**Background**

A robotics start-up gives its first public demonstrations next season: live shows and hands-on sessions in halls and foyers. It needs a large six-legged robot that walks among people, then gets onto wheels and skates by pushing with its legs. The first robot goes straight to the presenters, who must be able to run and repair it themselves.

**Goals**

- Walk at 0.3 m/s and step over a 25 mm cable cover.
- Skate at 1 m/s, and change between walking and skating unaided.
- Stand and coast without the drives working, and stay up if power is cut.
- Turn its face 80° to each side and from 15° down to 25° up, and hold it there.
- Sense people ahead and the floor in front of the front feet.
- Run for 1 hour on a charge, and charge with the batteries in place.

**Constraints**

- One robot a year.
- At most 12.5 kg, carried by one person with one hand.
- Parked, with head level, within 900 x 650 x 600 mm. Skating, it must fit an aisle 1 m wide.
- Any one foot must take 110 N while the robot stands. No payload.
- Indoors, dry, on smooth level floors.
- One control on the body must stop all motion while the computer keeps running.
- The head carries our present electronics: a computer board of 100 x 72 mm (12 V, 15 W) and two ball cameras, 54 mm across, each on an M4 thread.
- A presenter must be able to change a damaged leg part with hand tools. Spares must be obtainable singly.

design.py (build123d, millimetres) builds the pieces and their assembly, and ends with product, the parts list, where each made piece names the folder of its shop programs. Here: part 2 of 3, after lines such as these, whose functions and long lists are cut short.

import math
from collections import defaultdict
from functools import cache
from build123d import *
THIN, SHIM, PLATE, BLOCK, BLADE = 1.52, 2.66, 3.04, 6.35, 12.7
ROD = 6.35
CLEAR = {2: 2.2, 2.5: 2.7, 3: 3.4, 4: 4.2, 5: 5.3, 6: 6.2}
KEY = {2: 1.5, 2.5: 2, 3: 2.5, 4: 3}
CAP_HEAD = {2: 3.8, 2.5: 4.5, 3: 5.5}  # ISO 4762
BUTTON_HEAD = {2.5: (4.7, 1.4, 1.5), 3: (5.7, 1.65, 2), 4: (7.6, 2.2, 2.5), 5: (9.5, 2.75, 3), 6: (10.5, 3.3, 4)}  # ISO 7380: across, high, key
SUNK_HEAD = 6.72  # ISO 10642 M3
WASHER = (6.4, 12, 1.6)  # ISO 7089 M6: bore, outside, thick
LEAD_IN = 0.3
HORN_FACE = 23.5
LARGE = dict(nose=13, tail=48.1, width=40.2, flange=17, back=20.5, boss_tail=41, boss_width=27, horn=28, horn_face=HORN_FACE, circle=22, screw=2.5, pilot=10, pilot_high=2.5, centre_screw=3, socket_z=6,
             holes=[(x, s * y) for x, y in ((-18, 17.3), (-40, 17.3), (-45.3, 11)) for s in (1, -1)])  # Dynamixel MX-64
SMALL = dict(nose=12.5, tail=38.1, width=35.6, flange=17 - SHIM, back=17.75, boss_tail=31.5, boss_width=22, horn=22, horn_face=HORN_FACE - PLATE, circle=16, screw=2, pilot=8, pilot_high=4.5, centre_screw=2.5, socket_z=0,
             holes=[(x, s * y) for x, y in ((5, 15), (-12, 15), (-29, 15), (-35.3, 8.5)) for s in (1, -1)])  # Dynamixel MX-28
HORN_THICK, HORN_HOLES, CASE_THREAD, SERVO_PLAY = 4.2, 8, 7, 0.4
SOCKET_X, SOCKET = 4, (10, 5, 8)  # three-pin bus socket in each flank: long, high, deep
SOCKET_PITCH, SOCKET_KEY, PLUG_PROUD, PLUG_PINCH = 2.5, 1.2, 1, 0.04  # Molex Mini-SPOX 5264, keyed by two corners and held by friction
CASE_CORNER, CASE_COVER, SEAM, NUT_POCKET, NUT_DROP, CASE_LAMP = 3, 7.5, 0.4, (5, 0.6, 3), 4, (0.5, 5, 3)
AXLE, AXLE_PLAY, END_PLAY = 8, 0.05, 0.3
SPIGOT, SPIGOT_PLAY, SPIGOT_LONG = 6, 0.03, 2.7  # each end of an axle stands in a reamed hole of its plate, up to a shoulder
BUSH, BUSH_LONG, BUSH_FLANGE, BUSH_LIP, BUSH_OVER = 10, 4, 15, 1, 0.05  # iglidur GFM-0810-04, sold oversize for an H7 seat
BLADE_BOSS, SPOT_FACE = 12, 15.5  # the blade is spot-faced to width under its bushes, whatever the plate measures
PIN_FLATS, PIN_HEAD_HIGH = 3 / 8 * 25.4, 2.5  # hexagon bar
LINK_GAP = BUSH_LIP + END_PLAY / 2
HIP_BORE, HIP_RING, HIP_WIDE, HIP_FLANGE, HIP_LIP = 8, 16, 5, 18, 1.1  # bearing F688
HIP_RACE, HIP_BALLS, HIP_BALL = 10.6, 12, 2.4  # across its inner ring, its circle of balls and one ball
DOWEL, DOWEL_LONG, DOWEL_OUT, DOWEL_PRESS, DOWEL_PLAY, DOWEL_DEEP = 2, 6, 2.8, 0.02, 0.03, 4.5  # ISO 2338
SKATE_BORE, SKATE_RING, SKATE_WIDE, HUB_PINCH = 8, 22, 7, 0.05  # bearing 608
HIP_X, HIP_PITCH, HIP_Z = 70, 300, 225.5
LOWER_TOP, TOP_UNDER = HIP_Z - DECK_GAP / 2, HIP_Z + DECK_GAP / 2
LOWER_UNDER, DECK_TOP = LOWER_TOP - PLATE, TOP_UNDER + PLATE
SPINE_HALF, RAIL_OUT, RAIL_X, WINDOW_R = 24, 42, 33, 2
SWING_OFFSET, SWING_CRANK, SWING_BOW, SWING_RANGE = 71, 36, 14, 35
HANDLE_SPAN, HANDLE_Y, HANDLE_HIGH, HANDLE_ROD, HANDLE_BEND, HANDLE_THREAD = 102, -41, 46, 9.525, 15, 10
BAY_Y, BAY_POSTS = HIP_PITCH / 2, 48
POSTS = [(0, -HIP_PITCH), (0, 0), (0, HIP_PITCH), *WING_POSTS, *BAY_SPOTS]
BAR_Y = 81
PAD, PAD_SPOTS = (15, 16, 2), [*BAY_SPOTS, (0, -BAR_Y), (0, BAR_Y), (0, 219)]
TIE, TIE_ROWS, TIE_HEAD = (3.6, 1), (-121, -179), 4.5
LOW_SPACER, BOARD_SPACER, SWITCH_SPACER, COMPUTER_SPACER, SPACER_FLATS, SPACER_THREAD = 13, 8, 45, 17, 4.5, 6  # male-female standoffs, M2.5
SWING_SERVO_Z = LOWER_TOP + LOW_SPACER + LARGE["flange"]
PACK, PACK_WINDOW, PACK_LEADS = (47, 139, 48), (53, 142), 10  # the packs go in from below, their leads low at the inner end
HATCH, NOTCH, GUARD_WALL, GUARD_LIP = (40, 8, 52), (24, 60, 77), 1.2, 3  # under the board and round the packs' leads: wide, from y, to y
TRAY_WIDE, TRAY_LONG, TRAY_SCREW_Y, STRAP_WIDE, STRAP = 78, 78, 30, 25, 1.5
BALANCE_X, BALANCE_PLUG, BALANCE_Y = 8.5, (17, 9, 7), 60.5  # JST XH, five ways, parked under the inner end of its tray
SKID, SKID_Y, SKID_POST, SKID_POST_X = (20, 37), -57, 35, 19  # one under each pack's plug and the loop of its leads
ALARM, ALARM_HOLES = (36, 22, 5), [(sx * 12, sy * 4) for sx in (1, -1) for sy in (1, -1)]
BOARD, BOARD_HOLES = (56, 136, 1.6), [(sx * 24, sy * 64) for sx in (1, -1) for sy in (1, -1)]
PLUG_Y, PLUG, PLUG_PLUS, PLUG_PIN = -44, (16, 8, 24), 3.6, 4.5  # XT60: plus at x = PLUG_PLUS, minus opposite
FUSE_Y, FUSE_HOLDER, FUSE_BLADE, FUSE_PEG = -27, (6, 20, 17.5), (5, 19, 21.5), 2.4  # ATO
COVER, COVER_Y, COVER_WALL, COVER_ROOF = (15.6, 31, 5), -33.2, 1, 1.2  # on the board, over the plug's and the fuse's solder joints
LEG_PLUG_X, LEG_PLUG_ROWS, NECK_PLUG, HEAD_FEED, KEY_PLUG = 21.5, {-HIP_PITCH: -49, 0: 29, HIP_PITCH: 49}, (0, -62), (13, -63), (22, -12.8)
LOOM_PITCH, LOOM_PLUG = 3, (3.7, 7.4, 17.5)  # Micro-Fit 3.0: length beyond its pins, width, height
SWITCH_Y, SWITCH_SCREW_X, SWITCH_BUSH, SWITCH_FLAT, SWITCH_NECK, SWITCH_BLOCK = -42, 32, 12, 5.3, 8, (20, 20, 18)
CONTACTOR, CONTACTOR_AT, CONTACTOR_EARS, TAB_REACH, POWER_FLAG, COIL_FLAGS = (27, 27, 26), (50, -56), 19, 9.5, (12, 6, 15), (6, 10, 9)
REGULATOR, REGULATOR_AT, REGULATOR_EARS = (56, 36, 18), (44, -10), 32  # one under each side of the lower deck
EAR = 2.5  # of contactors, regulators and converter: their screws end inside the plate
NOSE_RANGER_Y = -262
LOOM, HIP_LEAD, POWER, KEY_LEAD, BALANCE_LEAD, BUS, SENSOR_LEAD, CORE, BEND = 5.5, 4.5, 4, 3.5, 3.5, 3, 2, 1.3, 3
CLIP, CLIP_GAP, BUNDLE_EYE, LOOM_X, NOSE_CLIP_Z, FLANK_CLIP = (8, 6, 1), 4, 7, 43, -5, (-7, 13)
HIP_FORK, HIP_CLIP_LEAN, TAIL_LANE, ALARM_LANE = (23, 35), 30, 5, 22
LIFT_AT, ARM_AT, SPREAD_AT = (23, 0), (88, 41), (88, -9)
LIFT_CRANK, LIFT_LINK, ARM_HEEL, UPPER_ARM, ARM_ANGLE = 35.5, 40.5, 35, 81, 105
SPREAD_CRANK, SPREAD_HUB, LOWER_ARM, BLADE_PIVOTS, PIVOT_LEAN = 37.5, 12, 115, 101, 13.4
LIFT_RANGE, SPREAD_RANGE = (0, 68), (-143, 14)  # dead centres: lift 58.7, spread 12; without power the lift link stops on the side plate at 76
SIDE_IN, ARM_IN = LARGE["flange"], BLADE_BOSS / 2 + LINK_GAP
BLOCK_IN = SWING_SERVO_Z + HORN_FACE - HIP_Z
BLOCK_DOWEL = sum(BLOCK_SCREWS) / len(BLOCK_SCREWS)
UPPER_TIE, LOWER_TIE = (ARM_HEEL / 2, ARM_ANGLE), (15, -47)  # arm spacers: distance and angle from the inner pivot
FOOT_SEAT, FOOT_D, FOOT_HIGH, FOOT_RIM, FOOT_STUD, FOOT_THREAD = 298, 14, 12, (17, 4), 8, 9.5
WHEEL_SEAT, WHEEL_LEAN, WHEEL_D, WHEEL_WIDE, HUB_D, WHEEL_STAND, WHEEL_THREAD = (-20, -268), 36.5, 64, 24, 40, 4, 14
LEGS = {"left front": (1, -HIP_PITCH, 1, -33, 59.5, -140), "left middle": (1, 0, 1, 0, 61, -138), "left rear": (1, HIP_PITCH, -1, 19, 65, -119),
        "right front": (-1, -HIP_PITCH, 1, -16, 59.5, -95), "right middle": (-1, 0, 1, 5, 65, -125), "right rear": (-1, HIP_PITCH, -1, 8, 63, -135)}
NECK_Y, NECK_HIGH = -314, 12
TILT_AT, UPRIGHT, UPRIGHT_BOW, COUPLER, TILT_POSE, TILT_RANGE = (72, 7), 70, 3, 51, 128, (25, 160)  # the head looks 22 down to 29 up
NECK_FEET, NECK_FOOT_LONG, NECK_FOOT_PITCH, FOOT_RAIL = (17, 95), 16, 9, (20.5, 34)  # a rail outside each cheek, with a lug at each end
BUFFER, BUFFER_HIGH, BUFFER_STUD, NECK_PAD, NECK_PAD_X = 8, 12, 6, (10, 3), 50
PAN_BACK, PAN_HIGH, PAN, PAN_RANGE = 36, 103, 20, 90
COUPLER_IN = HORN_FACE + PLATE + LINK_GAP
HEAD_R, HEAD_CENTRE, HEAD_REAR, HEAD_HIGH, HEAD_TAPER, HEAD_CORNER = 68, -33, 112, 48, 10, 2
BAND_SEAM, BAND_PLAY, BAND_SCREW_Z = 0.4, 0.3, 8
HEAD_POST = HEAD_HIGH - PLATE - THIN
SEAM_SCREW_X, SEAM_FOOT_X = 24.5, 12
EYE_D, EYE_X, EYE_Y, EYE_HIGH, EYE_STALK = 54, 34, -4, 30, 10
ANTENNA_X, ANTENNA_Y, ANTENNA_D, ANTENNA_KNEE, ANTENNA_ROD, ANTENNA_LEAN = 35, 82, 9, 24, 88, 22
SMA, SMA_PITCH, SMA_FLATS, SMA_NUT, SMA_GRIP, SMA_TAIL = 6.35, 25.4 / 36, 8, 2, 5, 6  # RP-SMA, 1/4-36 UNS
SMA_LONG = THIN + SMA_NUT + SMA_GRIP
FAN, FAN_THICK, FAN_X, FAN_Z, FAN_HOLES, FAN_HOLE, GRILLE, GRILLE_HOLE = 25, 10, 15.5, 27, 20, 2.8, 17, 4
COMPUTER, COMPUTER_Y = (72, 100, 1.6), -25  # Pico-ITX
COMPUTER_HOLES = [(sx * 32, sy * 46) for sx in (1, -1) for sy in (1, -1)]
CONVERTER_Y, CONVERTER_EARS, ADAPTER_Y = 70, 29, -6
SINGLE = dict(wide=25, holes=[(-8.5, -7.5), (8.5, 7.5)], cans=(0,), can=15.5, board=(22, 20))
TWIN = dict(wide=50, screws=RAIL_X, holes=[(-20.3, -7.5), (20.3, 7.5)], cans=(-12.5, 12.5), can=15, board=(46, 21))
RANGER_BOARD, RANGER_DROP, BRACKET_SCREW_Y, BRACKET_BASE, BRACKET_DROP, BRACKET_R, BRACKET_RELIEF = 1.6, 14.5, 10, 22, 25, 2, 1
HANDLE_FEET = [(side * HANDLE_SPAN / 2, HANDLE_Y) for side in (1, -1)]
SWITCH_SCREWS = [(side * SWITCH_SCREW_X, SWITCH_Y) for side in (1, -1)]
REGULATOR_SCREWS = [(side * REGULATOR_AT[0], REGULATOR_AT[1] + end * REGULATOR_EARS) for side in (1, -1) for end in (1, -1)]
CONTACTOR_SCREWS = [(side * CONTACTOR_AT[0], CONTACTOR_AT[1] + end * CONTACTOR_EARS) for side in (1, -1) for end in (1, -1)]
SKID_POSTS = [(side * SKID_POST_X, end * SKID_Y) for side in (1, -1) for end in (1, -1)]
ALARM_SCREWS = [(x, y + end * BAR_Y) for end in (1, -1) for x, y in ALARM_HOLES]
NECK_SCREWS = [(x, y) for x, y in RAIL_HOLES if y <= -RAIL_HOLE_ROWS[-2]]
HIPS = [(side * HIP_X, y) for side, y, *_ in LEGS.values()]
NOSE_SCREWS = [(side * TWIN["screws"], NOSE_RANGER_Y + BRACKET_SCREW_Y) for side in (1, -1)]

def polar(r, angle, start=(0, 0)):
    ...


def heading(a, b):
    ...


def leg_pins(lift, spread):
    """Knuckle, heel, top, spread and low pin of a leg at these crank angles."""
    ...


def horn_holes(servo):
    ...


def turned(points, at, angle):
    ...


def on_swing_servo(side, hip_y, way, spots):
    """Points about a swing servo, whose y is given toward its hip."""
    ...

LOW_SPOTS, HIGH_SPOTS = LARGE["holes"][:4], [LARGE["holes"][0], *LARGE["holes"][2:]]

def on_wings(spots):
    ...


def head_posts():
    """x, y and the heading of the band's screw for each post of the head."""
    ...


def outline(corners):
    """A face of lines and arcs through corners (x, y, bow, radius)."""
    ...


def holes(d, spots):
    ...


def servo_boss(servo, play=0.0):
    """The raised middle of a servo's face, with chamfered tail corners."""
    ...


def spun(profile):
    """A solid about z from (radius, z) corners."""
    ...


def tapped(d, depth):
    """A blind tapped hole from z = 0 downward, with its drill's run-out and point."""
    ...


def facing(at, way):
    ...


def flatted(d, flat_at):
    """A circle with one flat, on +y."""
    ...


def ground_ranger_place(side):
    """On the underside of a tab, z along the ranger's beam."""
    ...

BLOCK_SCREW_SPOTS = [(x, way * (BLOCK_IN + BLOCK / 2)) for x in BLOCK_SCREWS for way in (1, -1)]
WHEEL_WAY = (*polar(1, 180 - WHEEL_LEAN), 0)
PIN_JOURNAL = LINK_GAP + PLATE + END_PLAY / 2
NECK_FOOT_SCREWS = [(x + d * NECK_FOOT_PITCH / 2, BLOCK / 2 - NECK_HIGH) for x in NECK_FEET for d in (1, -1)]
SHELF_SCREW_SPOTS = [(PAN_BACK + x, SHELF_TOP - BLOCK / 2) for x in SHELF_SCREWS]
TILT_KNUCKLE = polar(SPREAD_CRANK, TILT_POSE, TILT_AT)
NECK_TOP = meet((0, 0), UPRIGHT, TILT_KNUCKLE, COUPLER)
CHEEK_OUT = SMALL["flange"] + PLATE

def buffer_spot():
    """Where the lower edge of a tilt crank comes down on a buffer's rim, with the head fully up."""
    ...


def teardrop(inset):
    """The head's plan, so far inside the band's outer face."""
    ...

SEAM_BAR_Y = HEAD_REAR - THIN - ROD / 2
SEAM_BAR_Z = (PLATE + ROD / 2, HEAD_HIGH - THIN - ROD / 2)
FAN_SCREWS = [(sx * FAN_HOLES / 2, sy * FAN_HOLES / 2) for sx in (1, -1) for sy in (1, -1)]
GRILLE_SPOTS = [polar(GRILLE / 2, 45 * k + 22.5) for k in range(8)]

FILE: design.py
def band_screws():
    """Where each screw enters the band, and from which way: six into posts, and two into each seam bar."""
    posts = [post for post in head_posts() if post[1] < SEAM_BAR_Y - ROD]
    reach = [HEAD_R - math.dist(post[:2], (0, HEAD_CENTRE)) if post[1] < HEAD_CENTRE else ROD / 2 + THIN for post in posts]
    return ([((*polar(r, a, (x, y)), BAND_SCREW_Z + PLATE), (*polar(1, a), 0)) for r, (x, y, a) in zip(reach, posts)]
            + [((side * SEAM_SCREW_X, HEAD_REAR, z), (0, 1, 0)) for z in SEAM_BAR_Z for side in (1, -1)])


def make_head_band():
    """One strip: two corners on the brake, the nose in the rolls, and a butt seam between the fan grilles."""
    with BuildPart() as band:
        with BuildSketch():
            add(teardrop(0))
            add(teardrop(THIN), mode=Mode.SUBTRACT)
            with Locations((0, HEAD_REAR)):
                Rectangle(BAND_SEAM, 4 * THIN, mode=Mode.SUBTRACT)
        extrude(amount=HEAD_HIGH)
        with BuildSketch(Plane.XZ.offset(-HEAD_REAR)):
            with Locations((FAN_X, FAN_Z), (-FAN_X, FAN_Z)):
                add(holes(GRILLE_HOLE, GRILLE_SPOTS))
                add(holes(CLEAR[2.5], FAN_SCREWS))
        extrude(amount=THIN, mode=Mode.SUBTRACT)
        with Locations(*[facing(*screw) for screw in band_screws()]):
            Hole(CLEAR[2.5] / 2, 2 * THIN)
    return band.part


HEAD_POST_THREAD = 6


def make_head_post():
    """Square bar, tapped at both ends and across for the band."""
    with BuildPart() as post:
        Box(ROD, ROD, HEAD_POST, align=(Align.CENTER, Align.CENTER, Align.MIN))
        with Locations(Pos(0, 0, HEAD_POST), Rot(180, 0, 0)):
            add(tapped(3, HEAD_POST_THREAD), mode=Mode.SUBTRACT)
        with Locations((0, 0, BAND_SCREW_Z)):
            Cylinder(2.5 / 2, ROD, rotation=(0, 90, 0), mode=Mode.SUBTRACT)
    return post.part


def make_seam_bar():
    """Square bar to which both ends of the band are screwed: one on the floor, one under the lid."""
    with BuildPart() as bar:
        Box(2 * SEAM_SCREW_X + 8, ROD, ROD)
        with Locations((SEAM_FOOT_X, 0), (-SEAM_FOOT_X, 0)):
            Hole(3 / 2)
        with Locations(*[facing((side * SEAM_SCREW_X, 0, 0), (0, 1, 0)) for side in (1, -1)]):
            Hole(2.5 / 2)
    return bar.part


# ================================================================ bought parts
STANDING, HANGING = (Align.CENTER, Align.CENTER, Align.MIN), (Align.CENTER, Align.CENTER, Align.MAX)


def socket_place(servo, flank):
    """On the floor of a bus socket, z outward."""
    return Pos(SOCKET_X, flank * (servo["width"] / 2 - SOCKET[2]), servo["socket_z"]) * Rot(-90 * flank, 0, 0)


def keyed_block(over):
    with BuildPart() as block:
        with BuildSketch() as section:
            Rectangle(SOCKET[0] + over, SOCKET[1] + over)
            chamfer(section.vertices().group_by(Axis.Y)[0], SOCKET_KEY)
        extrude(amount=SOCKET[2] + PLUG_PROUD)
    return block.part


def make_servo_plug():
    return keyed_block(PLUG_PINCH)


def servo_case(servo):
    flange, under_horn = servo["flange"], servo["horn_face"] - HORN_THICK - 0.3
    with BuildPart() as case:
        with BuildSketch() as plan:
            with Locations(((servo["nose"] - servo["tail"]) / 2, 0)):
                RectangleRounded(servo["nose"] + servo["tail"], servo["width"], CASE_CORNER)
        extrude(amount=flange, both=True)
        with BuildSketch(*[Plane.XY.offset(side * (flange - CASE_COVER)) for side in (1, -1)]):
            add(plan.sketch)
            offset(amount=-SEAM, mode=Mode.SUBTRACT)
        extrude(amount=SEAM / 2, both=True, mode=Mode.SUBTRACT)
        for spots, turn in (([(x, math.copysign(servo["width"] / 2, y)) for x, y in servo["holes"][:-2]], 0), ([(-servo["tail"], y) for _, y in servo["holes"][-2:]], 90)):
            with Locations(*[(x, y, side * (flange - NUT_DROP)) for x, y in spots for side in (1, -1)]):
                Box(NUT_POCKET[0], 2 * NUT_POCKET[1], NUT_POCKET[2], rotation=(0, 0, turn), mode=Mode.SUBTRACT)
        with Locations((-servo["tail"], 0, 0)):
            Box(2 * CASE_LAMP[0], *CASE_LAMP[1:], mode=Mode.SUBTRACT)
        with BuildSketch():
            add(servo_boss(servo))
            Circle(servo["horn"] / 2 + 0.3, mode=Mode.SUBTRACT)
        extrude(amount=servo["back"], both=True)
        Cylinder(servo["horn"] / 2 - 1.5, 2 * under_horn)
        Hole(servo["pilot"] / 2 + 0.05)
        with Locations(*[(x, y, side * flange) for x, y in servo["holes"] for side in (1, -1)]):
            Cylinder(2.5 / 2, 2 * CASE_THREAD, mode=Mode.SUBTRACT)
        with Locations(*[socket_place(servo, flank) for flank in (1, -1)]):
            add(keyed_block(0), mode=Mode.SUBTRACT)
    return case.part


def servo_output(servo):
    face, r, pilot = servo["horn_face"], servo["horn"] / 2, servo["pilot"] / 2
    half = [(pilot, face - HORN_THICK), (r, face - HORN_THICK), (r, face), (pilot, face), (pilot, face + servo["pilot_high"]), (0, face + servo["pilot_high"])]
    with BuildPart() as output:
        add(spun(half + [(x, -z) for x, z in reversed(half)]))
        with Locations(*horn_holes(servo)):
            Hole(servo["screw"] / 2)
        with Locations(*[(0, 0, side * (face + servo["pilot_high"])) for side in (1, -1)]):
            Cylinder(servo["centre_screw"] / 2, 2 * CASE_THREAD, mode=Mode.SUBTRACT)
    return output.part


def make_large_servo():
    return servo_case(LARGE)


def make_large_horn():
    return servo_output(LARGE)


def make_small_servo():
    return servo_case(SMALL)


def make_small_horn():
    return servo_output(SMALL)


def screw(d, length, head, key):
    with BuildPart() as bolt:
        add(spun([(0, -length), (0.38 * d, -length), (d / 2, 0.12 * d - length), *head, (0, head[-1][1])]))
        with BuildSketch(Plane.XY.offset(head[-1][1])):
            RegularPolygon(key / 2, 6, major_radius=False)
        extrude(amount=-0.4 * d, mode=Mode.SUBTRACT)
    return bolt.part


def make_cap_screw(d, length):
    r = CAP_HEAD[d] / 2
    return screw(d, length, [(d / 2, 0), (r, 0), (r, 0.9 * d), (r - 0.08 * d, d)], KEY[d])


def make_button_screw(d, length):
    across, high, key = BUTTON_HEAD[d]
    return screw(d, length, [(d / 2, 0), (across / 2, 0), (across / 2, 0.15 * high), (0.42 * across, 0.6 * high), (0.63 * key, high)], key)


def make_sunk_screw(length):
    return screw(3, length, [(1.5, 1.5 - SUNK_HEAD / 2), (SUNK_HEAD / 2, 0)], 2)


def make_nut(d, flats, high):
    with BuildPart() as nut:
        with BuildSketch():
            RegularPolygon(flats / 2, 6, major_radius=False)
            Circle(d / 2, mode=Mode.SUBTRACT)
        extrude(amount=high)
    return nut.part


def make_standoff(length):
    """A stud below z = 0, and a thread in its top."""
    with BuildPart() as standoff:
        with BuildSketch():
            RegularPolygon(SPACER_FLATS / 2, 6, major_radius=False)
        extrude(amount=length)
        Cylinder(2.5 / 2, SPACER_THREAD, align=HANGING)
        with Locations((0, 0, length)):
            Hole(2.5 / 2, SPACER_THREAD)
    return standoff.part


def make_dowel():
    r, lead = DOWEL / 2, DOWEL / 10
    return spun([(0, 0), (r - lead, 0), (r, lead), (r, DOWEL_LONG - lead), (r - lead, DOWEL_LONG), (0, DOWEL_LONG)])


def make_bush():
    r, bore, end = (BUSH + BUSH_OVER) / 2, AXLE / 2, BUSH_LIP - BUSH_LONG
    return spun([(bore, end), (r - LEAD_IN, end), (r, end + LEAD_IN), (r, 0), (BUSH_FLANGE / 2, 0), (BUSH_FLANGE / 2, BUSH_LIP), (bore + LEAD_IN, BUSH_LIP), (bore, BUSH_LIP - LEAD_IN)])


def ring(bore, outside, high):
    return spun([(bore / 2, 0), (outside / 2, 0), (outside / 2, high), (bore / 2, high)])


def make_hip_inner_ring():
    with BuildPart() as inner:
        add(ring(HIP_BORE, HIP_RACE, HIP_WIDE))
        with Locations((0, 0, HIP_WIDE / 2)):
            Torus(HIP_BALLS / 2, HIP_BALL / 2 + 0.02, mode=Mode.SUBTRACT)
    return inner.part


def make_hip_outer_ring():
    shield = HIP_RACE / 2 + 0.05
    with BuildPart() as outer:
        add(spun([(shield, 0), (HIP_FLANGE / 2, 0), (HIP_FLANGE / 2, HIP_LIP), (HIP_RING / 2, HIP_LIP), (HIP_RING / 2, HIP_WIDE), (shield, HIP_WIDE)]))
        with Locations((0, 0, HIP_WIDE / 2)):
            Torus(HIP_BALLS / 2, HIP_BALL / 2)
    return outer.part


def make_wheel_inner_ring():
    return ring(SKATE_BORE, 12.5, SKATE_WIDE)


def make_wheel_outer_ring():
    return ring(12.6, SKATE_RING, SKATE_WIDE)


def make_tyre():
    with BuildPart() as tyre:
        with BuildSketch(Plane.XZ):
            with Locations((HUB_D / 2, WHEEL_WIDE / 2)):
                Circle(WHEEL_WIDE / 2)
                Rectangle(WHEEL_D - HUB_D, 2 * WHEEL_WIDE, align=(Align.MIN, Align.CENTER), mode=Mode.INTERSECT)
        revolve(axis=Axis.Z)
    return tyre.part


def make_wheel_hub():
    seat, lip, rim = (SKATE_RING - HUB_PINCH) / 2, SKATE_RING / 2 - 1.5, HUB_D / 2
    half = [(lip, SKATE_WIDE), (seat, SKATE_WIDE), (seat, 0), (seat + 2, 0), (seat + 3, 3), (rim - 2.5, 3), (rim - 1.5, 0), (rim, 0)]
    return spun(half + [(r, WHEEL_WIDE - z) for r, z in reversed(half)])


def make_foot():
    with BuildPart() as foot:
        Cylinder(FOOT_RIM[0] / 2, FOOT_RIM[1], align=STANDING)
        fillet(foot.edges().filter_by(GeomType.CIRCLE), 1)
        Cylinder(FOOT_D / 2, FOOT_HIGH - FOOT_D / 2, align=(Align.CENTER, Align.CENTER, Align.MIN))
        with Locations((0, 0, FOOT_HIGH - FOOT_D / 2)):
            Sphere(FOOT_D / 2, arc_size1=0, align=None)
        Cylinder(2, FOOT_STUD, align=HANGING)
    return foot.part


def make_neck_buffer():
    return spun([(0, -BUFFER_STUD), (3 / 2, -BUFFER_STUD), (3 / 2, 0), (BUFFER / 2, 0), (BUFFER / 2, BUFFER_HIGH), (0, BUFFER_HIGH)])


def make_neck_pad():
    r, high = NECK_PAD[0] / 2, NECK_PAD[1]
    return spun([(0, -high), (r - 0.8, -high), (r, 0), (0, 0)])


def rounded_box(x, y, z, r):
    with BuildPart() as box:
        with BuildSketch():
            RectangleRounded(x, y, r)
        extrude(amount=z)
    return box.part


def make_pad():
    return rounded_box(*PAD, 1.5)


BALANCE_Z = 2 * BEND * BALANCE_LEAD - THIN - BALANCE_PLUG[2] / 2


def make_battery():
    """Its leads leave through rubber boots on its +y end."""
    with BuildPart() as pack:
        add(rounded_box(*PACK, 4))
        with BuildSketch(Plane.XZ.offset(-PACK[1] / 2)):
            with Locations((0, PACK_LEADS)):
                SlotCenterToCenter(2 * PLUG_PLUS, POWER + 3)
            with Locations((BALANCE_X, BALANCE_Z)):
                Circle(BALANCE_LEAD / 2 + 1)
        extrude(amount=-1)
    return pack.part


def make_balance_plug():
    """The plug in the blind cap that it is parked in, as one; it pulls out toward +y for the charger."""
    wide, long, high = BALANCE_PLUG
    with BuildPart() as plug:
        Box(wide, long, high, align=STANDING)
        with Locations((0, long / 2, high / 2)):
            Box(wide - 3, 2, high - 3)
    return plug.part


def make_battery_strap():
    with BuildPart() as strap:
        with BuildSketch(Plane.XZ):
            with Locations((0, (PACK[2] - THIN) / 2)):
                RectangleRounded(PACK[0] + 2 * STRAP, PACK[2] + THIN + 2 * STRAP, STRAP)
                Rectangle(PACK[0], PACK[2] + THIN, mode=Mode.SUBTRACT)
        extrude(amount=STRAP_WIDE / 2, both=True)
    return strap.part


def make_battery_alarm():
    """Screwed under a cross bar of the top deck, buzzers down."""
    with BuildPart() as alarm:
        add(rounded_box(*ALARM, 2))
        with Locations((0, 5.2, ALARM[2]), (0, -5.2, ALARM[2])):
            Cylinder(4.5, 4, align=STANDING)
        with Locations(*ALARM_HOLES):
            Hole(2 / 2)
    return alarm.part


def make_battery_plug():
    """Both halves of a mated XT60 as one: the first is soldered in the board, the second pulls off with its leads."""
    with BuildPart() as plug:
        with BuildSketch() as plan:
            Rectangle(*PLUG[:2])
            chamfer(plan.vertices().group_by(Axis.X)[0], 2.5)  # the minus end
        extrude(amount=PLUG[2])
    return plug.part


def make_pack_fuse():
    """The blade fuse in its holder, as one."""
    with BuildPart() as fuse:
        Box(*FUSE_HOLDER, align=STANDING)
        Box(*FUSE_BLADE, align=STANDING)
    return fuse.part


def make_loom_plug(ways):
    """Header and latching plug as one, two rows along x."""
    with BuildPart() as plug:
        Box(ways / 2 * LOOM_PITCH + LOOM_PLUG[0], *LOOM_PLUG[1:], align=STANDING)
        with Locations((0, -LOOM_PLUG[1] / 2, LOOM_PLUG[2] / 2)):
            Box(LOOM_PITCH, LOOM_PITCH, LOOM_PLUG[2] / 2, align=STANDING)
    return plug.part


def make_stop_switch():
    """Origin on the shoulder that bears under the plate."""
    with BuildPart() as switch:
        Cylinder(11, SWITCH_NECK, align=HANGING)
        extrude(flatted(SWITCH_BUSH, SWITCH_FLAT), 8)
        with Locations((0, 0, 8)):
            Hole(3, 8)
    return switch.part


def make_switch_block():
    """The switch's two small poles, with shrouded solder lugs."""
    return rounded_box(*SWITCH_BLOCK, 2)


def make_stop_key():
    with BuildPart() as key:
        Cylinder(2.95, 10, align=STANDING)
        with BuildSketch(Plane.XZ):
            add(outline([(-5, 9, 0, 1), (5, 9, 0, 0), (17, 12, 0, 3), (17, 21, 0, 4), (-9, 21, 0, 4)]))
        extrude(amount=4, both=True)
    return key.part


def ranger(kind):
    with BuildPart() as unit:
        add(rounded_box(*kind["board"], RANGER_BOARD, 1))
        with Locations(*[(x, 0, RANGER_BOARD) for x in kind["cans"]]):
            Cylinder(kind["can"] / 2, 13, align=STANDING)
        with Locations(*[(x, 0, 14.6) for x in kind["cans"]]):
            Hole(6.5, 1.5)
        with Locations(*kind["holes"]):
            Hole(CLEAR[2] / 2)
    return unit.part


def make_twin_ranger():
    return ranger(TWIN)


def make_single_ranger():
    return ranger(SINGLE)


def ball_belt(inner, outer, wide, start, arc):
    """A strip of a ball's skin about x, from so many degrees above +y."""
    with BuildPart() as belt:
        with BuildSketch(Plane.XY.rotated((start, 0, 0))):
            Circle(outer)
            Circle(inner, mode=Mode.SUBTRACT)
            Rectangle(wide, 2 * outer, align=(Align.CENTER, Align.MIN), mode=Mode.INTERSECT)
        revolve(axis=Axis.X, revolution_arc=arc)
    return belt.part


def make_camera():
    """A ball of two shells on a short stalk, looking along -y: a sunk lens in a bezel, and a raised brow round a sunk panel."""
    r = EYE_D / 2
    with BuildPart() as camera:
        with Locations((0, 0, EYE_HIGH)):
            Sphere(r - 0.6, rotation=(0, 90, 0))
        with Locations(facing((0, -SEAM, EYE_HIGH), (0, 1, 0))):
            add(ring(2 * r - 2.4, 2 * r, 2 * SEAM), mode=Mode.SUBTRACT)
        with Locations((0, 0, EYE_HIGH)):
            add(ball_belt(r - 5, r + 0.6, 22, 40, 120))
            add(ball_belt(r - 0.9, r + 2, 13, 95, 47), mode=Mode.SUBTRACT)
        with Locations(facing((0, 0, EYE_HIGH), (0, -1, 0))):
            add(spun([(0, 0), (15, 0), (15, r - 3.5), (12, r), (0, r)]))
            add(spun([(0, r - 4), (5, r - 5), (7, r - 5), (10, r), (10, r + 1), (0, r + 1)]), mode=Mode.SUBTRACT)
        Cylinder(EYE_STALK / 2, 8, align=STANDING)
        Hole(2, 8)
    return camera.part


def make_antenna_socket():
    """Origin on the hexagon that bears under the lid."""
    with BuildPart() as socket:
        with BuildSketch():
            RegularPolygon(SMA_FLATS / 2, 6, major_radius=False)
        extrude(amount=-SMA_NUT)
        Cylinder(SMA / 2, SMA_LONG, align=STANDING)
        Cylinder(1.5, SMA_TAIL, align=HANGING)
    return socket.part


def make_antenna():
    """Hinged whip, leaning toward +x."""
    with BuildPart() as antenna:
        Cylinder(ANTENNA_D / 2, ANTENNA_KNEE, align=STANDING)
        Hole(SMA / 2, SMA_GRIP + 1)
        with Locations(Location((0, 0, ANTENNA_KNEE), (0, ANTENNA_LEAN, 0))):
            Sphere(ANTENNA_D / 2 + 0.2)
            add(spun([(0, 0), (ANTENNA_D / 2 - 0.2, 0), (3.6, ANTENNA_ROD - 1), (2.6, ANTENNA_ROD), (0, ANTENNA_ROD)]))
    return antenna.part


def make_grommet(hole, panel):
    """Origin under its upper lip; the lower lip is tapered to pop through the panel."""
    r, wall, lip = hole / 2, 1.5, 1.2
    return spun([(r - wall, -panel - lip), (r - LEAD_IN, -panel - lip), (r + 0.6, -panel), (r, -panel), (r, 0), (r + 1, 0), (r + 1, lip), (r - wall, lip)])


def make_fan():
    with BuildPart() as fan:
        add(rounded_box(FAN, FAN, FAN_THICK, 2))
        Hole(FAN / 2 - 1)
        Cylinder(6, FAN_THICK - 1, align=STANDING)
        with Locations((0, 0, FAN_THICK / 2)):
            with PolarLocations(8.7, 5):
                Box(6.2, 6, 0.8, rotation=(40, 0, 0))
        with Locations(*FAN_SCREWS):
            Hole(FAN_HOLE / 2)
    return fan.part


def make_computer():
    with BuildPart() as computer:
        add(rounded_box(*COMPUTER, 1))
        with Locations(*COMPUTER_HOLES):
            Hole(CLEAR[2.5] / 2)
    return computer.part


def make_computer_sockets():
    """The network and USB sockets and the finned heat sink, tied into one by thin strips."""
    with BuildPart() as sockets:
        for x, y, wide, long, high in ((-24, -19, 15, 20, 16), (-7, -19, 15, 22, 15), (22, -22, 9, 14, 14), (15, 6, 10, 20, 16), (27, 8, 9, 18, 16), (-14, 10, 28, 12, 15),
                                       (0, -18, 56, 1, 0.5), (0, 10, 56, 1, 0.5), (-20, 5, 1, 46, 0.5), (0, 30, 52, 18, 2)):
            with Locations((x, y, 0)):
                Box(wide, long, high, align=STANDING)
        with Locations((0, 30, 0)):
            with GridLocations(5, 1, 11, 1):
                Box(1.5, 18, 15, align=STANDING)
    return sockets.part


def make_radio_card():
    return rounded_box(30, 27, 4, 1)


def make_drive_card():
    return rounded_box(30, 51, 4, 1)


def make_bus_adapter():
    return rounded_box(16, 36, 9, 1.5)


def eared_box(size, ears):
    with BuildPart() as box:
        add(rounded_box(2 * ears + 8, 12, EAR, 3))
        add(rounded_box(*size, 2))
        with Locations((ears, 0), (-ears, 0)):
            Hole(CLEAR[2.5] / 2)
    return box.part


def make_converter():
    return eared_box((46, 32, 18), CONVERTER_EARS)


def make_regulator():
    with BuildPart() as regulator:
        add(eared_box(REGULATOR, REGULATOR_EARS))
        with Locations((0, 0, REGULATOR[2])):
            with GridLocations(5, 1, 10, 1):
                Box(3, REGULATOR[1], 10, mode=Mode.SUBTRACT)
    return regulator.part


def make_contactor():
    """With the insulated flag receptacles of its two main tabs and its two coil tabs, as one."""
    with BuildPart() as contactor:
        add(eared_box(CONTACTOR, CONTACTOR_EARS))
        with Locations((0, TAB_REACH, CONTACTOR[2]), (0, -TAB_REACH, CONTACTOR[2])):
            Box(*POWER_FLAG, align=STANDING)
        with Locations((-TAB_REACH, 0, CONTACTOR[2])):
            Box(*COIL_FLAGS, align=STANDING)
    return contactor.part


def clip_reach(eye):
    return CLIP_GAP + eye / 2


def make_cable_clip(eye):
    """An adhesive foot on z = 0, and an eye along y that grips the cable."""
    with BuildPart() as clip:
        Box(*CLIP, align=STANDING)
        with BuildSketch(Plane.XZ):
            Rectangle(2, clip_reach(eye), align=(Align.CENTER, Align.MIN))
            with Locations((0, clip_reach(eye))):
                Circle(eye / 2 + 1.2)
                Circle(eye / 2 + 0.1, mode=Mode.SUBTRACT)
        extrude(amount=2, both=True)
    return clip.part


def make_cable_tie():
    """Round a rail of the top deck and the leads under it; origin on the rail's top."""
    wide, high = RAIL_OUT - SPINE_HALF, PLATE + BUS
    with BuildPart() as tie:
        with BuildSketch(Plane.XZ):
            with Locations((0, -high / 2)):
                RectangleRounded(wide + 2 * TIE[1], high + 2 * TIE[1], TIE[1])
                Rectangle(wide, high, mode=Mode.SUBTRACT)
        extrude(amount=TIE[0] / 2, both=True)
        with Locations((wide / 2 - TIE_HEAD / 2, 0, -high)):
            Box(TIE_HEAD, TIE_HEAD, TIE_HEAD, align=HANGING)
    return tie.part


def make_edge_guard():
    """A channel on the edge of the front notch, where a pack's leads pass; origin on the deck's underside."""
    half, near, far = NOTCH[0] / 2, -NOTCH[1], -NOTCH[2]
    with BuildPart() as guard:
        with BuildLine():
            FilletPolyline((half, far), (half, near), (-half, near), (-half, far), radius=WINDOW_R)
        with BuildSketch(Plane.XZ.offset(-far)):
            with Locations((half, PLATE / 2)):
                with Locations((-GUARD_WALL, 0)):
                    Rectangle(GUARD_WALL + GUARD_LIP, PLATE + 2 * GUARD_WALL, align=(Align.MIN, Align.CENTER))
                Rectangle(GUARD_LIP, PLATE, align=(Align.MIN, Align.CENTER), mode=Mode.SUBTRACT)
        sweep()
    return guard.part


# ================================================================ layout: where each copy stands, what it moves with, and when it goes in
PLACES, BODIES, JOINS = defaultdict(list), defaultdict(list, frame=[]), []
JOINTS, LOOPS, DRIVES, CABLES = [], [], [], []
BOTH, UP, DOWN = (1, -1), 1, -1


def on(frame, spot, z, side=UP, turn=0):
    """A place in frame at spot and z, turned about z, whose own z points to that side."""
    return frame * Pos(*spot, z) * Rot(0, 0, turn) * Rot(0 if side > 0 else 180, 0, 0)


def flat(frame, spot, inner, side, turn=0, thick=PLATE):
    """The place of a plate whose inner face lies so far to one side of frame's middle plane."""
    return on(frame, spot, inner if side > 0 else -inner - thick, UP, turn)


def point(frame, *at):
    return [round(v, 3) for v in (frame * Pos(*at)).position]


def way(frame, *along):
    return [round(v, 6) for v in (frame * Pos(*along)).position - frame.position]


def copy(piece, body, at):
    PLACES[piece].append(at)
    BODIES[body].append(f"{piece}-{len(PLACES[piece])}")
    return BODIES[body][-1]


def put(steps, copies, along=None, travel=0):
    """A step of assembly: copies come in along that direction, from travel away."""
    steps.append({"put": copies, **({"from": [v * math.copysign(1, travel) for v in along], "travel": abs(travel)} if travel else {})})
    return copies


def fit(steps, piece, body, places, travel=0):
    """Copies that go in together along their own z."""
    return put(steps, [copy(piece, body, at) for at in places], way(places[0], 0, 0, 1), travel)

def drive_in(steps, piece, body, frame, spots, z, side):
    """Screws whose heads bear at z, on that side."""
    return fit(steps, piece, body, [on(frame, spot, z, side) for spot in spots], float(piece.rpartition("x")[2]) + 4)


def group(steps, name, inner, along=None, travel=0):
    steps.append({"group": name, "steps": inner})
    put(steps, ["@" + name], along, travel)


def join(copies, other, how):
    JOINS.extend([one, other, how] for one in copies)


def hinge(name, base, moves, frame, spot=(0, 0), limits=None):
    JOINTS.append({"name": name, "type": "hinge", "on": base, "moves": moves, "at": point(frame, *spot, 0), "axis": way(frame, 0, 0, 1), **({"range": list(limits)} if limits else {})})


def loop(first, second, frame, spot):
    LOOPS.append({"between": [first, second], "at": point(frame, *spot, 0), "axis": way(frame, 0, 0, 1)})


def servo(steps, size, name, base, moves, at, turn, limits, travel=0, ends=BOTH, flanks=BOTH):
    """A servo with its horn turned so far, and the driven joint that it makes. ends: where it has a horn or an idler to screw on; flanks: where it has a plug."""
    pair = put(steps, [copy(f"{size} servo", base, at), copy(f"{size} horn", moves, at * Rot(0, 0, turn))], way(at, 0, 0, 1), travel)
    kind, stall, rpm = (LARGE, 7.3, 78) if size == "Large" else (SMALL, 3.1, 67)
    for end in ends:
        drive_in(steps, f"Button screw M{kind['centre_screw']}x6", moves, at, [(0, 0)], end * (kind["horn_face"] + kind["pilot_high"]), end)
    for flank in flanks:
        join(fit(steps, "Servo plug", base, [at * socket_place(kind, flank)], SOCKET[2] + 2), pair[0], "press")
    hinge(name, base, moves, at, limits=limits)
    DRIVES.append({"joint": name, "by": pair, "rated": round(stall / 5, 2), "peak": stall, "speed": 6 * rpm, "brake": False})
    return pair[0]


def bushed(steps, piece, body, at, spots, flange_side):
    """A plate, and its bushes pressed home from one side."""
    plate = fit(steps, piece, body, [at])[0]
    join(fit(steps, "Bush", body, [on(at, spot, PLATE if flange_side > 0 else 0, flange_side) for spot in spots], 8), plate, "press")
    return steps


def fit_axle(steps, piece, body, frame, spot, half, travel):
    """An axle whose shoulders lie so far to each side of frame's middle plane."""
    fit(steps, piece, body, [on(frame, spot, -half - SPIGOT_LONG)], travel)


def link_pin(steps, body, frame, spot, face, side, thick):
    """A headed pin through a link that lies on that side of a plate's face and on into the plate, and its screw from the far side."""
    fit(steps, "Link pin", body, [on(frame, spot, face + side * (PIN_JOURNAL + PIN_HEAD_HIGH), -side)], -12)
    drive_in(steps, "Button screw M4x8" if thick == PLATE else "Button screw M4x12", body, frame, [spot], face - side * thick, -side)


def cable(d, finish, *stops):
    """Each stop: body, frame, place and, where it matters, the cable's direction there."""
    spots = [Vector(point(frame, *at)) for _, frame, at, *_ in stops]
    chords = [(spots[min(k + 1, len(spots) - 1)] - spots[max(k - 1, 0)]).normalized() for k in range(len(spots))]
    CABLES.append({"d": d, "finish": finish, "through": [[body, list(spot), way(frame, *along[0]) if along else [round(v, 3) for v in chord]] for (body, frame, _, *along), spot, chord in zip(stops, spots, chords)]})


WORLD = Location()
HALVES = (WORLD, Rot(0, 0, 180))  # what belongs to the front pack, and to the rear one


def swing_servo_place(side, hip_y, toward):
    return Pos(side * HIP_X, hip_y + toward * SWING_OFFSET, SWING_SERVO_Z) * Rot(0, 0, heading((side, toward), (0, 0)))


def leg_frame(side, hip_y, swing):
    return Pos(side * HIP_X, hip_y, HIP_Z) * Rot(0, 0, swing if side > 0 else 180 - swing) * Rot(90, 0, 0)


def swing_crank_heading(side, swing):
    return 180 + swing if side > 0 else -swing


def lay_wheel(steps, name, axle):
    """axle: on the blade's boss, z along the wheel's bolt."""
    wheel, shin, inner = f"{name} wheel", f"{name} blade", []
    at = axle * Pos(0, 0, WHEEL_STAND)
    hub, _ = put(inner, [copy("Wheel hub", wheel, at), copy("Tyre", wheel, at)])
    for side in (DOWN, UP):
        seat = on(at, (0, 0), WHEEL_WIDE / 2 + side * WHEEL_WIDE / 2, -side)
        outer, _ = put(inner, [copy("Wheel outer ring", wheel, seat), copy("Wheel inner ring", shin, seat)], way(seat, 0, 0, 1), -12)
        join([outer], hub, "press")
        if side == DOWN:
            fit(inner, "Wheel sleeve", shin, [axle], -32)
            fit(inner, "Wheel spacer", shin, [at * Pos(0, 0, SKATE_WIDE)], 22)
    group(steps, wheel, inner, way(axle, 0, 0, 1), 30)
    fit(steps, "Wheel washer", shin, [at * Pos(0, 0, WHEEL_WIDE)], 10)
    drive_in(steps, "Button screw M6x40", shin, at, [(0, 0)], WHEEL_WIDE + WASHER[2], UP)
    hinge(wheel, shin, wheel, at * Pos(0, 0, WHEEL_WIDE / 2))


def lay_linkage(name, leg, lift, spread):
    """The blade with its wheel and foot, between its two pairs of arms."""
    carrier, link, upper, crank, lower, shin = (f"{name} {body}" for body in ("carrier", "lift link", "upper arm", "spread crank", "lower arm", "blade"))
    _, heel, top, spread_pin, low = leg_pins(lift, spread)
    steps, across = [], way(leg, 0, 0, 1)
    blade = on(leg, top, 0, UP, heading(top, low) + 90 - PIVOT_LEAN)
    plate = fit(steps, "Blade", shin, [blade * Pos(0, 0, -BLADE / 2)])[0]
    for side in BOTH:
        join(fit(steps, "Bush", shin, [on(leg, spot, side * BLADE_BOSS / 2, side) for spot in (top, low)], 8), plate, "press")
    fit(steps, "Foot", shin, [blade * facing((0, -FOOT_SEAT, 0), (0, -1, 0))], 12)
    lay_wheel(steps, name, blade * facing((*WHEEL_SEAT, 0), WHEEL_WAY))
    for piece, body, root, tip, tie, eyes, axles in (
            ("Upper arm", upper, ARM_AT, top, UPPER_TIE, [(0, 0), polar(ARM_HEEL, ARM_ANGLE)], [("Arm axle", carrier, ARM_AT, SIDE_IN), ("Arm axle", link, heel, SIDE_IN)]),
            ("Lower arm", lower, spread_pin, low, LOWER_TIE, [(0, 0)], [("Spread axle", crank, spread_pin, HORN_FACE)])):
        tie_at = polar(tie[0], tie[1] + heading(root, tip), root)
        for side in BOTH:
            # The first arm takes the blade axle aside, where its cross hole can be reached.
            inner = bushed([], piece, body, flat(leg, root, ARM_IN, side, heading(root, tip)), eyes, -side)
            if side > 0:
                fit_axle(inner, "Blade axle", body, leg, tip, ARM_IN, -10)
                drive_in(inner, "Button screw M4x8", body, leg, [tip], ARM_IN + PLATE, side)
            group(steps, f"{body} {side}", inner, across, side * 35)
            if side > 0:
                fit(steps, "Arm spacer", body, [on(leg, tie_at, -ARM_IN)], -20)
                for kind, owner, spot, half in axles:
                    fit_axle(steps, kind, owner, leg, spot, half, -50)
            else:
                drive_in(steps, "Button screw M4x8", body, leg, [tip], -ARM_IN - PLATE, side)
            drive_in(steps, "Button screw M3x8", body, leg, [tie_at], side * (ARM_IN + PLATE), side)
    return steps


def lay_hip_block(steps, name, leg, level):
    """level: UP for the upper block, DOWN for the lower."""
    carrier, inner = f"{name} carrier", []
    hip = leg * Rot(-90, 0, 0)
    block = fit(inner, "Upper hip block" if level > 0 else "Lower hip block", carrier, [flat(hip, (0, 0), BLOCK_IN, level, 0, BLOCK)])[0]
    seat = on(hip, (0, 0), level * (BLOCK_IN + BLOCK + HIP_LIP), -level)
    outer, _ = put(inner, [copy("Hip outer ring", carrier, seat), copy("Hip inner ring", "frame", seat)], way(seat, 0, 0, 1), -10)
    join([outer], block, "press")
    for side in BOTH:
        join(fit(inner, "Dowel", carrier, [on(leg, (BLOCK_DOWEL, level * (BLOCK_IN + BLOCK / 2)), side * (SIDE_IN + DOWEL_OUT - DOWEL_LONG), side)], 8), block, "press")
    group(steps, f"{name} hip block {level}", inner, way(leg, 0, 0, 1), -45)


def lay_leg(name, side, hip_y, toward, swing, lift, spread):
    carrier, crank, link, upper, spreader, lower, shin, swinger, rod = (f"{name} {body}" for body in (
        "carrier", "lift crank", "lift link", "upper arm", "spread crank", "lower arm", "blade", "swing crank", "swing link"))
    leg, steps = leg_frame(side, hip_y, swing), []
    knuckle, heel, top, spread_pin, low = leg_pins(lift, spread)
    across, outside = way(leg, 0, 0, 1), SIDE_IN + PLATE
    lift_servo, spread_servo = on(leg, LIFT_AT, 0), on(leg, SPREAD_AT, 0, UP, -90)
    hinge(f"{name} hip", "frame", carrier, leg * Rot(-90, 0, 0))

    # One side plate takes the servos, the blocks and the linkage; the other closes the carrier.
    plate = fit(steps, "Side plate", carrier, [flat(leg, (0, 0), SIDE_IN, UP)])[0]
    case = servo(steps, "Large", f"{name} lift", carrier, crank, lift_servo, lift, [end - lift for end in LIFT_RANGE], -40)
    on_bend = polar(BEND * HIP_LEAD, HIP_CLIP_LEAN, (HIP_FORK[0] - BEND * HIP_LEAD, HIP_FORK[1]))
    join(fit(steps, "Cable clip", carrier, [on(leg, on_bend, SIDE_IN, DOWN, HIP_CLIP_LEAN)], 10), plate, "glue")
    join(fit(steps, "Tail clip", carrier, [lift_servo * Pos(LARGE["nose"], 0, lane * TAIL_LANE) * Rot(0, 90, 0) for lane in BOTH], 10), case, "glue")
    fit(steps, "Servo shim", carrier, [flat(spread_servo, (0, 0), SMALL["flange"], UP, 0, SHIM)], -10)
    servo(steps, "Small", f"{name} spread", carrier, spreader, spread_servo, spread + 90, [end - spread for end in SPREAD_RANGE], -40, flanks=[-1])
    for level in BOTH:
        lay_hip_block(steps, name, leg, level)
    group(steps, f"{name} linkage", lay_linkage(name, leg, lift, spread), across, -60)
    fit(steps, "Servo shim", carrier, [flat(spread_servo, (0, 0), SMALL["flange"], DOWN, 0, SHIM)], -20)
    for face in BOTH:
        if face < 0:
            fit(steps, "Side plate", carrier, [flat(leg, (0, 0), SIDE_IN, DOWN)], -25)
        drive_in(steps, "Cap screw M2.5x8", carrier, leg, turned(LARGE["holes"], LIFT_AT, 0) + BLOCK_SCREW_SPOTS, face * outside, face)
        drive_in(steps, "Cap screw M2.5x10", carrier, spread_servo, SMALL["holes"], face * outside, face)
        drive_in(steps, "Button screw M4x8", carrier, leg, [ARM_AT], face * outside, face)

    # The lift links and all four cranks go on from outside.
    for face in BOTH:
        group(steps, f"{link} {face}", bushed([], "Lift link", link, flat(leg, knuckle, SIDE_IN, face, heading(knuckle, heel)), [(0, 0)], -face), across, face * 25)
        drive_in(steps, "Button screw M4x8", link, leg, [heel], face * outside, face)
        if face > 0:
            fit_axle(steps, "Knuckle axle", crank, leg, knuckle, HORN_FACE, -60)
    for face in BOTH:
        head = face * (HORN_FACE + PLATE)
        fit(steps, "Lift crank", crank, [flat(leg, LIFT_AT, HORN_FACE, face, lift)], face * 12)
        drive_in(steps, "Cap screw M2.5x6", crank, leg, turned(horn_holes(LARGE), LIFT_AT, lift), head, face)
        drive_in(steps, "Button screw M4x8", crank, leg, [knuckle], head, face)
        fit(steps, "Horn spacer", spreader, [flat(leg, SPREAD_AT, SMALL["horn_face"], face, spread)], face * 12)
        fit(steps, "Spread crank", spreader, [flat(leg, SPREAD_AT, HORN_FACE, face, spread)], face * 12)
        drive_in(steps, "Cap screw M2x10", spreader, leg, turned(horn_holes(SMALL), SPREAD_AT, spread), head, face)
        drive_in(steps, "Button screw M4x8", spreader, leg, [spread_pin], head, face)

    # The swing link hangs under the hip's lever, with the swing crank at its other end.
    hub, turn, level = (side * HIP_X, hip_y + toward * SWING_OFFSET), swing_crank_heading(side, swing), HIP_Z + BLOCK_IN
    crank_pin, lever_pin = polar(SWING_CRANK, turn, hub), polar(SWING_CRANK, turn, (side * HIP_X, hip_y))
    ends = (crank_pin, lever_pin)[::side * toward]
    group(steps, rod, bushed([], "Swing link", rod, on(WORLD, ends[0], level - LINK_GAP - PLATE, UP, heading(*ends)), [(0, 0), (SWING_OFFSET, 0)], UP), [0, 0, 1], -70)
    link_pin(steps, carrier, WORLD, lever_pin, level, DOWN, BLOCK)
    fit(steps, "Swing crank", swinger, [on(WORLD, hub, level, UP, turn)], 15)
    link_pin(steps, swinger, WORLD, crank_pin, level, DOWN, PLATE)

    swing_plane = Pos(0, 0, level - LINK_GAP - PLATE / 2)
    hinge(f"{name} swing pin", swinger, rod, swing_plane, crank_pin)
    loop(rod, carrier, swing_plane, lever_pin)
    hinge(f"{name} knuckle", crank, link, leg, knuckle)
    hinge(f"{name} shoulder", carrier, upper, leg, ARM_AT)
    loop(link, upper, leg, heel)
    hinge(f"{name} spread pin", spreader, lower, leg, spread_pin)
    hinge(f"{name} knee", upper, shin, leg, top)
    loop(lower, shin, leg, low)
    return steps


NOSE = Pos(0, NOSE_RANGER_Y, LOWER_UNDER)


def lay_rangers(steps):
    """All three are fixed to the body, so that no move of the head turns them onto the robot."""
    inner = []
    fit(inner, "Nose bracket", "frame", [NOSE])
    for piece, kind, at in (("Twin ranger", TWIN, NOSE * Pos(0, 0, -RANGER_DROP) * Rot(90, 0, 0)), *[("Single ranger", SINGLE, NOSE * ground_ranger_place(side)) for side in BOTH]):
        fit(inner, piece, "frame", [at], 10)
        drive_in(inner, "Cap screw M2x6", "frame", at, kind["holes"], RANGER_BOARD, UP)
        fit(inner, "Nut M2", "frame", [on(at, spot, -THIN, DOWN) for spot in kind["holes"]], 6)
    group(steps, "rangers", inner, [0, 0, 1], -30)
    drive_in(steps, "Cap screw M2.5x5", "frame", WORLD, NOSE_SCREWS, LOWER_UNDER - THIN, DOWN)


def lay_stubs(steps, inside, level):
    """The six hip stubs of the deck whose inner face is at that height; level: UP for the top deck."""
    fit(steps, "Hip stub", "frame", [on(WORLD, hip, inside + level * SPIGOT_LONG, -level) for hip in HIPS], 10)
    drive_in(steps, "Button screw M5x10", "frame", WORLD, HIPS, inside + level * PLATE, level)


BOARD_UNDER = LOWER_TOP + BOARD_SPACER
BOARD_TOP = BOARD_UNDER + BOARD[2]


def lay_board(steps):
    """The packs' plugs and fuses hang from it through the lower deck, where a hand reaches them."""
    inner = []
    board = fit(inner, "Power board", "frame", [Pos(0, 0, BOARD_UNDER)])[0]
    for piece, places in (("Battery plug", [on(half, (0, PLUG_Y), BOARD_UNDER, DOWN) for half in HALVES]), ("Pack fuse", [on(half, (0, FUSE_Y), BOARD_UNDER, DOWN) for half in HALVES]),
                          ("Leg plug", [on(WORLD, (side * LEG_PLUG_X, y), BOARD_TOP, UP, side * 90) for side in BOTH for y in LEG_PLUG_ROWS.values()]), ("Neck plug", [on(WORLD, NECK_PLUG, BOARD_TOP)]),
                          ("Key plug", [on(WORLD, KEY_PLUG, BOARD_TOP, UP, 90)])):
        join(fit(inner, piece, "frame", places, 10), board, "solder")
    join(fit(inner, "Joint cover", "frame", [on(half, (0, COVER_Y), BOARD_TOP + COVER[2], DOWN) for half in HALVES], -10), board, "glue")
    fit(steps, "Board spacer", "frame", [Pos(x, y, LOWER_TOP) for x, y in BOARD_HOLES], 10)
    group(steps, "power board", inner, [0, 0, 1], 30)
    drive_in(steps, "Cap screw M2.5x6", "frame", WORLD, BOARD_HOLES, BOARD_TOP, UP)


def lay_swing_servo(steps, name, side, hip_y, toward, swing):
    """Its standoffs and clips go on aside."""
    inner, at, flank = [], swing_servo_place(side, hip_y, toward), side * toward
    turn = swing_crank_heading(side, swing) - heading((side, toward), (0, 0))
    case = servo(inner, "Large", f"{name} swing", "frame", f"{name} swing crank", at, turn, [end - side * swing for end in (-SWING_RANGE, SWING_RANGE)], ends=[UP])
    for piece, spots, level in (("Low spacer", LOW_SPOTS, DOWN), ("High spacer", HIGH_SPOTS, UP)):
        fit(inner, piece, "frame", [on(at, (x, flank * y), level * LARGE["flange"], level) for x, y in spots], 10)
    join(fit(inner, "Cable clip", "frame", [at * Pos(FLANK_CLIP[0], flank * LARGE["width"] / 2, FLANK_CLIP[1]) * Rot(-90 * flank, 0, 0)], 10), case, "glue")
    join(fit(inner, "Loom clip", "frame", [at * Pos(LARGE["nose"], 0, NOSE_CLIP_Z) * Rot(0, 90, 0)], 10), case, "glue")
    group(steps, f"{name} swing servo", inner, [0, 0, 1], 60)


SWITCH_Z = LOWER_TOP + SWITCH_SPACER
CONTACTS_Z = SWITCH_Z - SWITCH_NECK - SWITCH_BLOCK[2]
SKID_TOP = LOWER_UNDER - SKID_POST


def lay_switch(steps):
    """It stands on the lower deck, with its leads soldered on beforehand; only its key reaches up through the top deck's window."""
    inner, switch = [], Pos(0, SWITCH_Y, SWITCH_Z)
    fit(inner, "Switch plate", "frame", [switch])
    put(inner, [copy("Stop switch", "frame", switch), copy("Switch block", "frame", Pos(0, SWITCH_Y, CONTACTS_Z))], [0, 0, 1], -20)
    fit(inner, "Switch nut", "frame", [switch * Pos(0, 0, PLATE)], 25)
    group(steps, "stop switch", inner, [0, 0, 1], 40)
    drive_in(steps, "Cap screw M2.5x8", "frame", WORLD, SWITCH_SCREWS, SWITCH_Z + PLATE, UP)
    fit(steps, "Stop key", "frame", [switch * Rot(0, 0, -50)], 30)


def lay_lower_deck(steps):
    """It carries the whole power circuit, which is wired before the legs and the top deck go on."""
    deck = fit(steps, "Lower deck", "frame", [Pos(0, 0, LOWER_UNDER)])[0]
    lay_stubs(steps, LOWER_TOP, DOWN)
    for half in HALVES:
        join(put(steps, [copy("Edge guard", "frame", half * Pos(0, 0, LOWER_UNDER))], way(half, 0, -1, 0), 25), deck, "glue")
    join(fit(steps, "Loom clip", "frame", [Pos(side * LOOM_X, end * BAY_Y, LOWER_TOP) for side in BOTH for end in BOTH], 10), deck, "glue")
    fit(steps, "Skid post", "frame", [Pos(x, y, SKID_TOP) for x, y in SKID_POSTS], -10)
    drive_in(steps, "Button screw M3x8", "frame", WORLD, SKID_POSTS, LOWER_TOP, UP)
    fit(steps, "Switch spacer", "frame", [Pos(x, y, LOWER_TOP) for x, y in SWITCH_SCREWS], 10)
    lay_board(steps)
    fit(steps, "Contactor", "frame", [on(WORLD, (side * CONTACTOR_AT[0], CONTACTOR_AT[1]), LOWER_TOP, UP, 90) for side in BOTH], 50)
    drive_in(steps, "Cap screw M2.5x5", "frame", WORLD, CONTACTOR_SCREWS, LOWER_TOP + EAR, UP)
    lay_switch(steps)
    fit(steps, "Regulator", "frame", [on(WORLD, (side * REGULATOR_AT[0], REGULATOR_AT[1]), LOWER_UNDER, DOWN, 90) for side in BOTH], 20)
    drive_in(steps, "Cap screw M2.5x5", "frame", WORLD, REGULATOR_SCREWS, LOWER_UNDER - EAR, DOWN)
    for name, leg in LEGS.items():
        lay_swing_servo(steps, name, *leg[:4])
        drive_in(steps, "Cap screw M2.5x8", "frame", WORLD, on_swing_servo(*leg[:3], LOW_SPOTS), LOWER_UNDER, DOWN)
    lay_rangers(steps)


def lay_top_deck(steps):
    """It carries the posts and is screwed on from below, so that it comes off with its pads, neck and hip stubs in place."""
    inner = []
    deck = fit(inner, "Top deck", "frame", [Pos(0, 0, TOP_UNDER)])[0]
    lay_stubs(inner, TOP_UNDER, UP)
    fit(inner, "Deck post", "frame", [Pos(x, y, LOWER_TOP) for x, y in POSTS], -10)
    drive_in(inner, "Sunk screw M3x10", "frame", WORLD, POSTS, DECK_TOP, UP)
    fit(inner, "Battery alarm", "frame", [on(half, (0, -BAR_Y), TOP_UNDER, DOWN) for half in HALVES], 10)
    drive_in(inner, "Cap screw M2x6", "frame", WORLD, ALARM_SCREWS, DECK_TOP, UP)
    join(fit(inner, "Tail clip", "frame", [on(WORLD, (-ALARM_LANE, 0), TOP_UNDER, DOWN)], 10), deck, "glue")
    fit(inner, "Handle", "frame", [Pos(0, HANDLE_Y, DECK_TOP)], 10)
    drive_in(inner, "Button screw M4x10", "frame", WORLD, HANDLE_FEET, TOP_UNDER, DOWN)
    group(inner, "neck", lay_neck(), [0, 0, 1], 20)
    drive_in(inner, "Button screw M3x8", "frame", WORLD, NECK_SCREWS, TOP_UNDER, DOWN)
    join(fit(inner, "Pad", "frame", [Pos(x, y, DECK_TOP) for x, y in PAD_SPOTS], 10), deck, "glue")

    group(steps, "top deck", inner, [0, 0, 1], 180)
    drive_in(steps, "Sunk screw M3x10", "frame", WORLD, POSTS, LOWER_UNDER, DOWN)
    drive_in(steps, "Button screw M2.5x8", "frame", WORLD, on_wings(HIGH_SPOTS), DECK_TOP, UP)
    ties = [copy("Cable tie", "frame", Pos(side * RAIL_X, y, DECK_TOP) * Rot(0, 0, 90 - 90 * side)) for side in BOTH for y in TIE_ROWS]
    steps.append({"put": ties, "in_place": "tied"})
    join(ties, deck, "tie")


NECK = Pos(0, NECK_Y, DECK_TOP + NECK_HIGH) * Rot(0, 0, 90) * Rot(90, 0, 0)
TILT_SERVO = on(NECK, TILT_AT, 0)
PAN_SERVO = Pos(0, NECK_Y + PAN_BACK, DECK_TOP + NECK_HIGH + PAN_HIGH - SMALL["horn_face"]) * Rot(0, 0, 90)
HEAD = Pos(0, NECK_Y + PAN_BACK, DECK_TOP + NECK_HIGH + PAN_HIGH) * Rot(0, 0, PAN)
NECK_CLIP = (TILT_AT[0] + SMALL["nose"], TILT_AT[1])


def lay_neck():
    """The fixed part: two cheeks on their rails, round the tilt servo and the axle."""
    steps, across, flange = [], way(NECK, 0, 0, 1), SMALL["flange"]
    for side in BOTH:
        group(steps, f"cheek {side}", bushed([], "Neck cheek", "frame", flat(NECK, (0, 0), flange, side), [(0, 0)], -side), across, -25 * (side < 0))
        if side > 0:
            case = servo(steps, "Small", "neck tilt", "frame", "tilt crank", TILT_SERVO, TILT_POSE, [end - TILT_POSE for end in TILT_RANGE], -40, flanks=[-1])
            join(fit(steps, "Bundle clip", "frame", [NECK * Pos(*NECK_CLIP, 0) * Rot(0, 90, 0)], 10), case, "glue")
            join(fit(steps, "Neck pad", "frame", [NECK * Pos(NECK_PAD_X, TILT_AT[1] + SMALL["width"] / 2, 0) * Rot(90, 0, 0)], -10), case, "glue")
            fit_axle(steps, "Neck axle", "uprights", NECK, (0, 0), HORN_FACE, -55)
        drive_in(steps, "Cap screw M2.5x8", "frame", NECK, turned(SMALL["holes"], TILT_AT, 0), side * CHEEK_OUT, side)
    for side in BOTH:
        put(steps, [copy("Neck foot", "frame", on(WORLD, (0, NECK_Y), DECK_TOP + BLOCK * (side > 0), -side, 90))], across, side * 20)
        drive_in(steps, "Cap screw M2.5x20", "frame", NECK, NECK_FOOT_SCREWS, side * FOOT_RAIL[1], side)
    along, out = buffer_spot()
    fit(steps, "Neck buffer", "frame", [Pos(side * out, NECK_Y + along, DECK_TOP + BLOCK) for side in BOTH], 10)
    return steps


def lay_neck_links(steps):
    """Each side's upright, coupler and crank are pinned together aside; the left three bring the shelf and the pan servo."""
    across, outside = way(NECK, 0, 0, 1), HORN_FACE + PLATE
    for side in BOTH:
        inner = bushed([], "Neck coupler", "neck", flat(NECK, (0, 0), COUPLER_IN, side), [TILT_KNUCKLE, NECK_TOP], -side)
        for piece, body, root, pin in (("Neck upright", "uprights", (0, 0), NECK_TOP), ("Spread crank", "tilt crank", TILT_AT, TILT_KNUCKLE)):
            fit(inner, piece, body, [flat(NECK, root, HORN_FACE, side, heading(root, pin))], -side * 15)
            link_pin(inner, body, NECK, pin, side * outside, side, PLATE)
        if side > 0:
            put(inner, [copy("Neck shelf", "neck", PAN_SERVO * Pos(0, 0, -SMALL["flange"] - BLOCK))], across, -20)
            drive_in(inner, "Button screw M3x8", "neck", NECK, SHELF_SCREW_SPOTS, COUPLER_IN + PLATE, UP)
            servo(inner, "Small", "head pan", "neck", "head", PAN_SERVO, PAN, (-PAN_RANGE - PAN, PAN_RANGE - PAN), 60, ends=[UP])
            drive_in(inner, "Button screw M2.5x10", "neck", PAN_SERVO, SMALL["holes"], -SMALL["flange"] - BLOCK, DOWN)
        fit(steps, "Horn spacer", "tilt crank", [flat(NECK, TILT_AT, SMALL["horn_face"], side, TILT_POSE)], side * 12)
        group(steps, f"neck side {side}", inner, across, side * 45)
        drive_in(steps, "Cap screw M2x10", "tilt crank", NECK, turned(horn_holes(SMALL), TILT_AT, TILT_POSE), side * outside, side)
        drive_in(steps, "Button screw M4x8", "uprights", NECK, [(0, 0)], side * outside, side)
    drive_in(steps, "Button screw M3x8", "neck", NECK, SHELF_SCREW_SPOTS, -COUPLER_IN - PLATE, DOWN)
    hinge("neck axle", "frame", "uprights", NECK)
    hinge("tilt pin", "tilt crank", "neck", NECK, TILT_KNUCKLE)
    loop("uprights", "neck", NECK, NECK_TOP)


COMPUTER_Z = PLATE + COMPUTER_SPACER
